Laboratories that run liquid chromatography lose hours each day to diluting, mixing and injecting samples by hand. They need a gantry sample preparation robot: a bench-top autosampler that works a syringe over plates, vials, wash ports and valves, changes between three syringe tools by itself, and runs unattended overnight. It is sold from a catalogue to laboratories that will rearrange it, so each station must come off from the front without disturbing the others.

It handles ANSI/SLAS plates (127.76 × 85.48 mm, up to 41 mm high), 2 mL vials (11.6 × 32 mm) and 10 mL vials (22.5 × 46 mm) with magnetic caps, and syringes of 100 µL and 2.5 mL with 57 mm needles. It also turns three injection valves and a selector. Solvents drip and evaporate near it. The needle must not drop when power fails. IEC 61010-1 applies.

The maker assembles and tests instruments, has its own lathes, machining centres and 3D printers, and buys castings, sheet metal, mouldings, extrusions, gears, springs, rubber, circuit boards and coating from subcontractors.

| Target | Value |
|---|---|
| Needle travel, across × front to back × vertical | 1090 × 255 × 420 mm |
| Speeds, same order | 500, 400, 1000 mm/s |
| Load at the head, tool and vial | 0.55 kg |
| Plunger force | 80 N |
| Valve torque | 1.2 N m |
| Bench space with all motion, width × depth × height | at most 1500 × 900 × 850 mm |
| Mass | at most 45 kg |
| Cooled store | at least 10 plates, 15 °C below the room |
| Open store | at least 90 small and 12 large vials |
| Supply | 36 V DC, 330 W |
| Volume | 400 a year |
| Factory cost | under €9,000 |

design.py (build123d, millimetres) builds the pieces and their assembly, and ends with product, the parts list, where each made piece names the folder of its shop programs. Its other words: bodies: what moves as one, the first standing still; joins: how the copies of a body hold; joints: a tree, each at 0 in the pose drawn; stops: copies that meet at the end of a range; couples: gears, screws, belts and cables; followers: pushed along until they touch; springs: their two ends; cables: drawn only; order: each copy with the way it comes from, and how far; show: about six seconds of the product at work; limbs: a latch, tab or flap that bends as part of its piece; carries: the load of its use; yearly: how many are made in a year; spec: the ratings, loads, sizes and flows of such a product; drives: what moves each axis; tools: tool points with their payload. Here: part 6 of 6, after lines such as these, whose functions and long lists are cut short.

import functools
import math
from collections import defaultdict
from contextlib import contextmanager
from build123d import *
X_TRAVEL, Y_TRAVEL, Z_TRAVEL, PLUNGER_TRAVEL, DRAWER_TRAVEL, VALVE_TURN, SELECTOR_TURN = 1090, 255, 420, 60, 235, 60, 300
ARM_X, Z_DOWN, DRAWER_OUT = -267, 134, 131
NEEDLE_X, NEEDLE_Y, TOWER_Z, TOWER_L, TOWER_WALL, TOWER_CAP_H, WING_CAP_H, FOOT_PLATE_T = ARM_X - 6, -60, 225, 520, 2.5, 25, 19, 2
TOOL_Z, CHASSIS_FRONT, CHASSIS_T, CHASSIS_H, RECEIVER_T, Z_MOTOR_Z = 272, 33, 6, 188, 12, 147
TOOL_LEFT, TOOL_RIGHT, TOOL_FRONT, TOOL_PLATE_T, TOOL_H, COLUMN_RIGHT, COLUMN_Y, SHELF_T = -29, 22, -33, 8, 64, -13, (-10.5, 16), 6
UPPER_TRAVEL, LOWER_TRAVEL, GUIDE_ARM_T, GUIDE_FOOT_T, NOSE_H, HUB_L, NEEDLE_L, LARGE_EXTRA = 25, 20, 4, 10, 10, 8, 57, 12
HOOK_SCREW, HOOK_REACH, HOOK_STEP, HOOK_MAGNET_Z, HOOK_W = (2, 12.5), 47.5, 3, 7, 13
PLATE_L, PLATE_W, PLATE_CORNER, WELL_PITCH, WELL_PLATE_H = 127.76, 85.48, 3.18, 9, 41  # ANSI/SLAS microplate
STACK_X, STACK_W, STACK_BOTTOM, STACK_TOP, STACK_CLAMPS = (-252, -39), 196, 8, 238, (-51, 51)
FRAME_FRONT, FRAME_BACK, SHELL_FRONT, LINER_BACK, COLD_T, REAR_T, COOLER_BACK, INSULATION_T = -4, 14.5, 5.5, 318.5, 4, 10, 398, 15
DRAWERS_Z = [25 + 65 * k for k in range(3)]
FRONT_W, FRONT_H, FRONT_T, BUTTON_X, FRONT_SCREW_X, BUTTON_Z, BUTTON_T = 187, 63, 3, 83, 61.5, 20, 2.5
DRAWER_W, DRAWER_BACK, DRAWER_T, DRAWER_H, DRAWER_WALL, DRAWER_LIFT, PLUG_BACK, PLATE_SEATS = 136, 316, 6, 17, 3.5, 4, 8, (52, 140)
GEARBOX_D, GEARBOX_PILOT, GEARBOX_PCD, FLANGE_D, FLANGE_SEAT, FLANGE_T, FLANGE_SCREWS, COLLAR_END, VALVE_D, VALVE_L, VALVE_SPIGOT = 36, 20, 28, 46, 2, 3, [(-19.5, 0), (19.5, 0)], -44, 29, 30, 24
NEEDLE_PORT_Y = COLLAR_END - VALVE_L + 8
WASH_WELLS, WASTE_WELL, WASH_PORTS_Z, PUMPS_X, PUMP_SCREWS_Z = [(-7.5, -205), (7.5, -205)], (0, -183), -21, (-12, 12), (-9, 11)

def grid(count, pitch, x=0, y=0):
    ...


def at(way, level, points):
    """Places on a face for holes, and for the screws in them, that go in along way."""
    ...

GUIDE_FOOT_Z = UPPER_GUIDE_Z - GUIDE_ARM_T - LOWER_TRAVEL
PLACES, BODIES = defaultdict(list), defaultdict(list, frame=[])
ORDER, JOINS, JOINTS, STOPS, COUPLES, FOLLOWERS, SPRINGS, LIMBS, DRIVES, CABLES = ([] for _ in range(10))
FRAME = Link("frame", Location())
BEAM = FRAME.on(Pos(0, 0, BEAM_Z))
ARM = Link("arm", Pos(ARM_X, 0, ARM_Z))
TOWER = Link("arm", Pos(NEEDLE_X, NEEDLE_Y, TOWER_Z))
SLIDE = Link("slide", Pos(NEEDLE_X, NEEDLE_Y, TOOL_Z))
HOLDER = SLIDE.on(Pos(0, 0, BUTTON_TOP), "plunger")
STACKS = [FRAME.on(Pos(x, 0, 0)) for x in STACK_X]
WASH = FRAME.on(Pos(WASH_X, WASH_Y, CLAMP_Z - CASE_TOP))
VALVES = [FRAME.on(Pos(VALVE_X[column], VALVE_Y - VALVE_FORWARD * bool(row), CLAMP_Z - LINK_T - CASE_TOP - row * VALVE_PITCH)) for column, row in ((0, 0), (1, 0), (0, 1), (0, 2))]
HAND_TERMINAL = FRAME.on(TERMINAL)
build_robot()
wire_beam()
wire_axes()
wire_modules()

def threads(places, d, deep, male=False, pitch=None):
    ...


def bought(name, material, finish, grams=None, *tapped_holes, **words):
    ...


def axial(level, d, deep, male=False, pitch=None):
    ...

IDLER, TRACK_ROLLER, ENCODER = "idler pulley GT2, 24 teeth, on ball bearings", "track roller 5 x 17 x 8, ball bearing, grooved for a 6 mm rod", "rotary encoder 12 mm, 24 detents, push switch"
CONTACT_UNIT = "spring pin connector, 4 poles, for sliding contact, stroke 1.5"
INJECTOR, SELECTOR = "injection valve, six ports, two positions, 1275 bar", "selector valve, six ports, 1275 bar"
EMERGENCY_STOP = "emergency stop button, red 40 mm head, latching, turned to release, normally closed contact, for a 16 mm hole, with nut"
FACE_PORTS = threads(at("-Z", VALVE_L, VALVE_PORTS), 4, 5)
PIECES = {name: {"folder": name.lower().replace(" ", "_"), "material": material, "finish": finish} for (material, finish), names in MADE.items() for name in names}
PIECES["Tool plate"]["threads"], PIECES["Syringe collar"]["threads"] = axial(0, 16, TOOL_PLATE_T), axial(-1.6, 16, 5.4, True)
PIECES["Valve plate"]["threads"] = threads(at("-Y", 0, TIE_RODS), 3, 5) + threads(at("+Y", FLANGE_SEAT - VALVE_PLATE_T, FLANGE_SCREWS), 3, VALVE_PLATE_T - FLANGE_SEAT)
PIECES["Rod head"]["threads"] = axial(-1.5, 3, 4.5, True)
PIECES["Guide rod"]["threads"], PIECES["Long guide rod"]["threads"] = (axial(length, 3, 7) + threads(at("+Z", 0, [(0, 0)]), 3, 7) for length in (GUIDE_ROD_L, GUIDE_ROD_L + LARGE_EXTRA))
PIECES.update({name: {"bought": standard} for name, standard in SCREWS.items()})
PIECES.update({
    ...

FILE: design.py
    "Emergency button": bought(EMERGENCY_STOP, "PBT-GF30", "#c4161c plastic", 25, axial(0, 16, 12, True)),
    "Emergency nut": bought(EMERGENCY_STOP, "PBT-GF30", "black plastic", 1, axial(3, 16, 3)),
    "Strain relief": bought("ribbed cable sleeve for a 7 mm hole", "rubber", "#3a3638 rubber"),
    "Contact block": bought(CONTACT_UNIT, "PBT-GF30", "black plastic", 1),
    "Contact pin": bought(CONTACT_UNIT, "brass", "gold", 0.03),
    "Small barrel": bought("gas-tight syringe 100 uL, 54 mm scale", "glass", "clear", 5, threads(at("+Z", SHELF_T - TOOL_H, [(0, 0)]), 4, 3.5)),
    "Small plunger": bought("gas-tight syringe 100 uL, 54 mm scale", "stainless steel", "stainless steel", 5),
    "Large barrel": bought("gas-tight syringe 2.5 mL, 54 mm scale", "glass", "clear", 12, threads(at("+Z", SHELF_T - TOOL_H, [(0, 0)]), 4, 3.5)),
    "Large plunger": bought("gas-tight syringe 2.5 mL, 54 mm scale", "stainless steel", "stainless steel", 7),
    "Small needle": bought("removable needle, gauge 22, 57 mm", "stainless steel", "stainless steel", 2, axial(SHELF_T + 3, 4, 3, True)),
    "Large needle": bought("removable needle with lock nut, gauge 22, 57 mm", "stainless steel", "stainless steel", 20, axial(SHELF_T + 3, 4, 3, True)),
    "Small vial": bought("sample vial 2 mL, 11.6 x 32", "glass", "clear", 2.3, prop=True),
    "Small vial cap": bought("magnetic crimp cap 11 mm with septum", "steel", "bright steel", 0.4, prop=True),
    "Large vial": bought("sample vial 10 mL, 22.5 x 46", "glass", "clear", 11, prop=True),
    "Large vial cap": bought("magnetic crimp cap 18 mm with septum", "steel", "#b9a58c steel", 2, prop=True),
    "Well plate": bought("deep well plate, 96 wells, ANSI/SLAS", "PP", "#c9c9c9 plastic", 70, prop=True),
    "Peltier module": bought("thermoelectric module 40 x 40 x 4, 24 V 3 A", "ceramic", "white", 22),
    "Heat sink": bought("extruded heat sink 100 x 100 x 35, 14 fins, 0.2 K/W with a fan, drilled", "aluminium 6063", "aluminium"),
    "Thermistor": bought("NTC thermistor 10 k in an epoxy case", "epoxy", "black plastic", 0.2),
    "Thermal cut-out": bought("bimetal thermal cut-out, opens at 70 C, 5 A", "steel", "steel", 2),
    "Drain nipple": bought("hose nipple M6 with a long neck, for a 5 mm bore, with a seal under its head", "PP", "white plastic", 1, axial(0, 6, COLD_T, True)),
    "Fan": bought("axial fan 92 x 92 x 25, 36 V 2 W", "PBT-GF30", "black plastic", 90),
    "Pump": bought("micro diaphragm pump, brushless, 36 V 4 W, 50 mL/min", "PPS-GF40", "black plastic", 60, threads(at("+Z", 0, grid((1, 2), (0, PUMP_SCREWS_Z[1] - PUMP_SCREWS_Z[0]))), 3, 7)),
    "Tube fitting": bought("through-wall compression fitting M5 for 1/16 inch tube", "PEEK", "#5a4636 plastic", 1, axial(0, 5, 5, True)),
    "Block fitting": bought("compression fitting M6 for 1/16 inch tube, with a PTFE seal under its head", "PEEK", "#5a4636 plastic", 1, axial(0, 6, 12, True)),
    "Port plug": bought("port plug M6, with a PTFE seal under its head", "PEEK", "#bfa588 plastic", 1, axial(0, 6, 12, True)),
    "Waste nipple": bought("hose nipple M6 for a 5 mm bore, with a PTFE seal under its head", "PEEK", "#5a4636 plastic", 1, axial(0, 6, 12, True)),
    "Injection valve": bought(INJECTOR, "stainless steel", "black steel", 110, FACE_PORTS, threads(at("-Y", VALVE_D / 2, [(0, COLLAR_END - NEEDLE_PORT_Y)]), 5, 7)),
    "Injection valve rotor": bought(INJECTOR, "stainless steel", "stainless steel", 35),
    "Selector valve": bought(SELECTOR, "stainless steel", "stainless steel", 110, FACE_PORTS),
    "Selector valve rotor": bought(SELECTOR, "stainless steel", "stainless steel", 35),
    "Needle port": bought("needle port with FEP sleeve for gauge 22", "stainless steel", "stainless steel", 5, axial(0, 5, 6, True)),
    "Loop nut": bought("coned nut and ferrule for 1/16 inch tube", "stainless steel", "stainless steel", 2, axial(0, 4, 4.5, True)),
    "Display": bought("colour display module 3.5 inch, SPI, 3.3 V", "glass", "#f2f8fb plastic", 40),
    "Encoder": bought(ENCODER, "steel", "steel", 2),
    "Encoder shaft": bought(ENCODER, "acetal", "black plastic", 0.5),
})

PORT_X, PORT_Y, PORT_TOP = VALVES[0].point(0, NEEDLE_PORT_Y, VALVE_D / 2 + 10)
NOSE_Z = TOOL_Z + GUIDE_FOOT_Z - GUIDE_FOOT_T - NOSE_H
ON_PLATE, ON_PORT = DRAWERS_Z[1] + DRAWER_LIFT + DRAWER_T / 2 + WELL_PLATE_H + 0.2 - NOSE_Z, PORT_TOP + 0.2 - NOSE_Z
ON_BUTTON = DRAWERS_Z[1] + BUTTON_Z - (TOOL_Z + GUIDE_FOOT_Z + HOOK_MAGNET_Z)

product = {
    "name": "Gantry sample preparation robot with tool changer",
    "yearly": 400,
    "pieces": PIECES,
    "bodies": dict(BODIES),
    "joins": JOINS,
    "joints": JOINTS,
    "stops": STOPS,
    "couples": COUPLES,
    "followers": FOLLOWERS,
    "springs": SPRINGS,
    "limbs": LIMBS,
    "drives": DRIVES,
    "tools": [{"on": "Receiver-1", "at": SLIDE.point(0, 0, -TOOL_H - HUB_L - NEEDLE_L), "payload_kg": 0.55}],
    "carries": [{"on": ["Tray-1"], "newtons": 15}, {"on": ["Park station-1"], "newtons": 16}],  # three full racks; three tools
    "cables": CABLES,
    "order": ORDER,
    "show": [
        {"move": {"y": NEEDLE_Y - PLATE_SEATS[0] + DRAWER_OUT - WELL_PITCH / 2, "x": STACK_X[0] - 2.5 * WELL_PITCH - NEEDLE_X}, "seconds": 0.2},
        {"move": {"z": ON_PLATE}, "seconds": 0.1},
        {"move": {"z": ON_PLATE - LOWER_TRAVEL - 20, "tool foot": LOWER_TRAVEL, "tool upper guide": 20}, "seconds": 0.25},
        {"move": {"plunger": 35}, "seconds": 0.7},
        {"move": {"z": ON_PLATE, "tool foot": 0, "tool upper guide": 0}, "seconds": 0.2},
        {"move": {"z": 30}, "seconds": 0.15},
        {"move": {"y": DRAWER_OUT + 5, "x": STACK_X[0] + BUTTON_X - HOOK_SCREW[0] - NEEDLE_X}, "seconds": 0.4},
        {"move": {"z": ON_BUTTON}, "seconds": 0.2},
        {"move": {"y": DRAWER_OUT}, "seconds": 0.1},
        {"move": {"y": 0, "drawer 2": -DRAWER_OUT}, "seconds": 0.5},
        {"move": {"z": ON_BUTTON + 15}, "seconds": 0.1},
        {"move": {"y": 10}, "seconds": 0.1},
        {"move": {"z": 200}, "seconds": 0.35},
        {"move": {"x": PORT_X - NEEDLE_X, "y": NEEDLE_Y - PORT_Y, "valve 4": SELECTOR_TURN}, "seconds": 1.5},
        {"move": {"z": ON_PORT}, "seconds": 0.3},
        {"move": {"z": ON_PORT - LOWER_TRAVEL, "tool foot": LOWER_TRAVEL}, "seconds": 0.15},
        {"move": {"plunger": 0}, "seconds": 0.7},
        {"move": {"valve 1": VALVE_TURN}, "seconds": 0.15},
        {"move": {"z": ON_PORT, "tool foot": 0}, "seconds": 0.15},
        {"move": {"z": 200}, "seconds": 0.3},
    ],
    "spec": {"size": [None, None, 770], "grams": 38000, "volts": 36, "watts": 330},
}
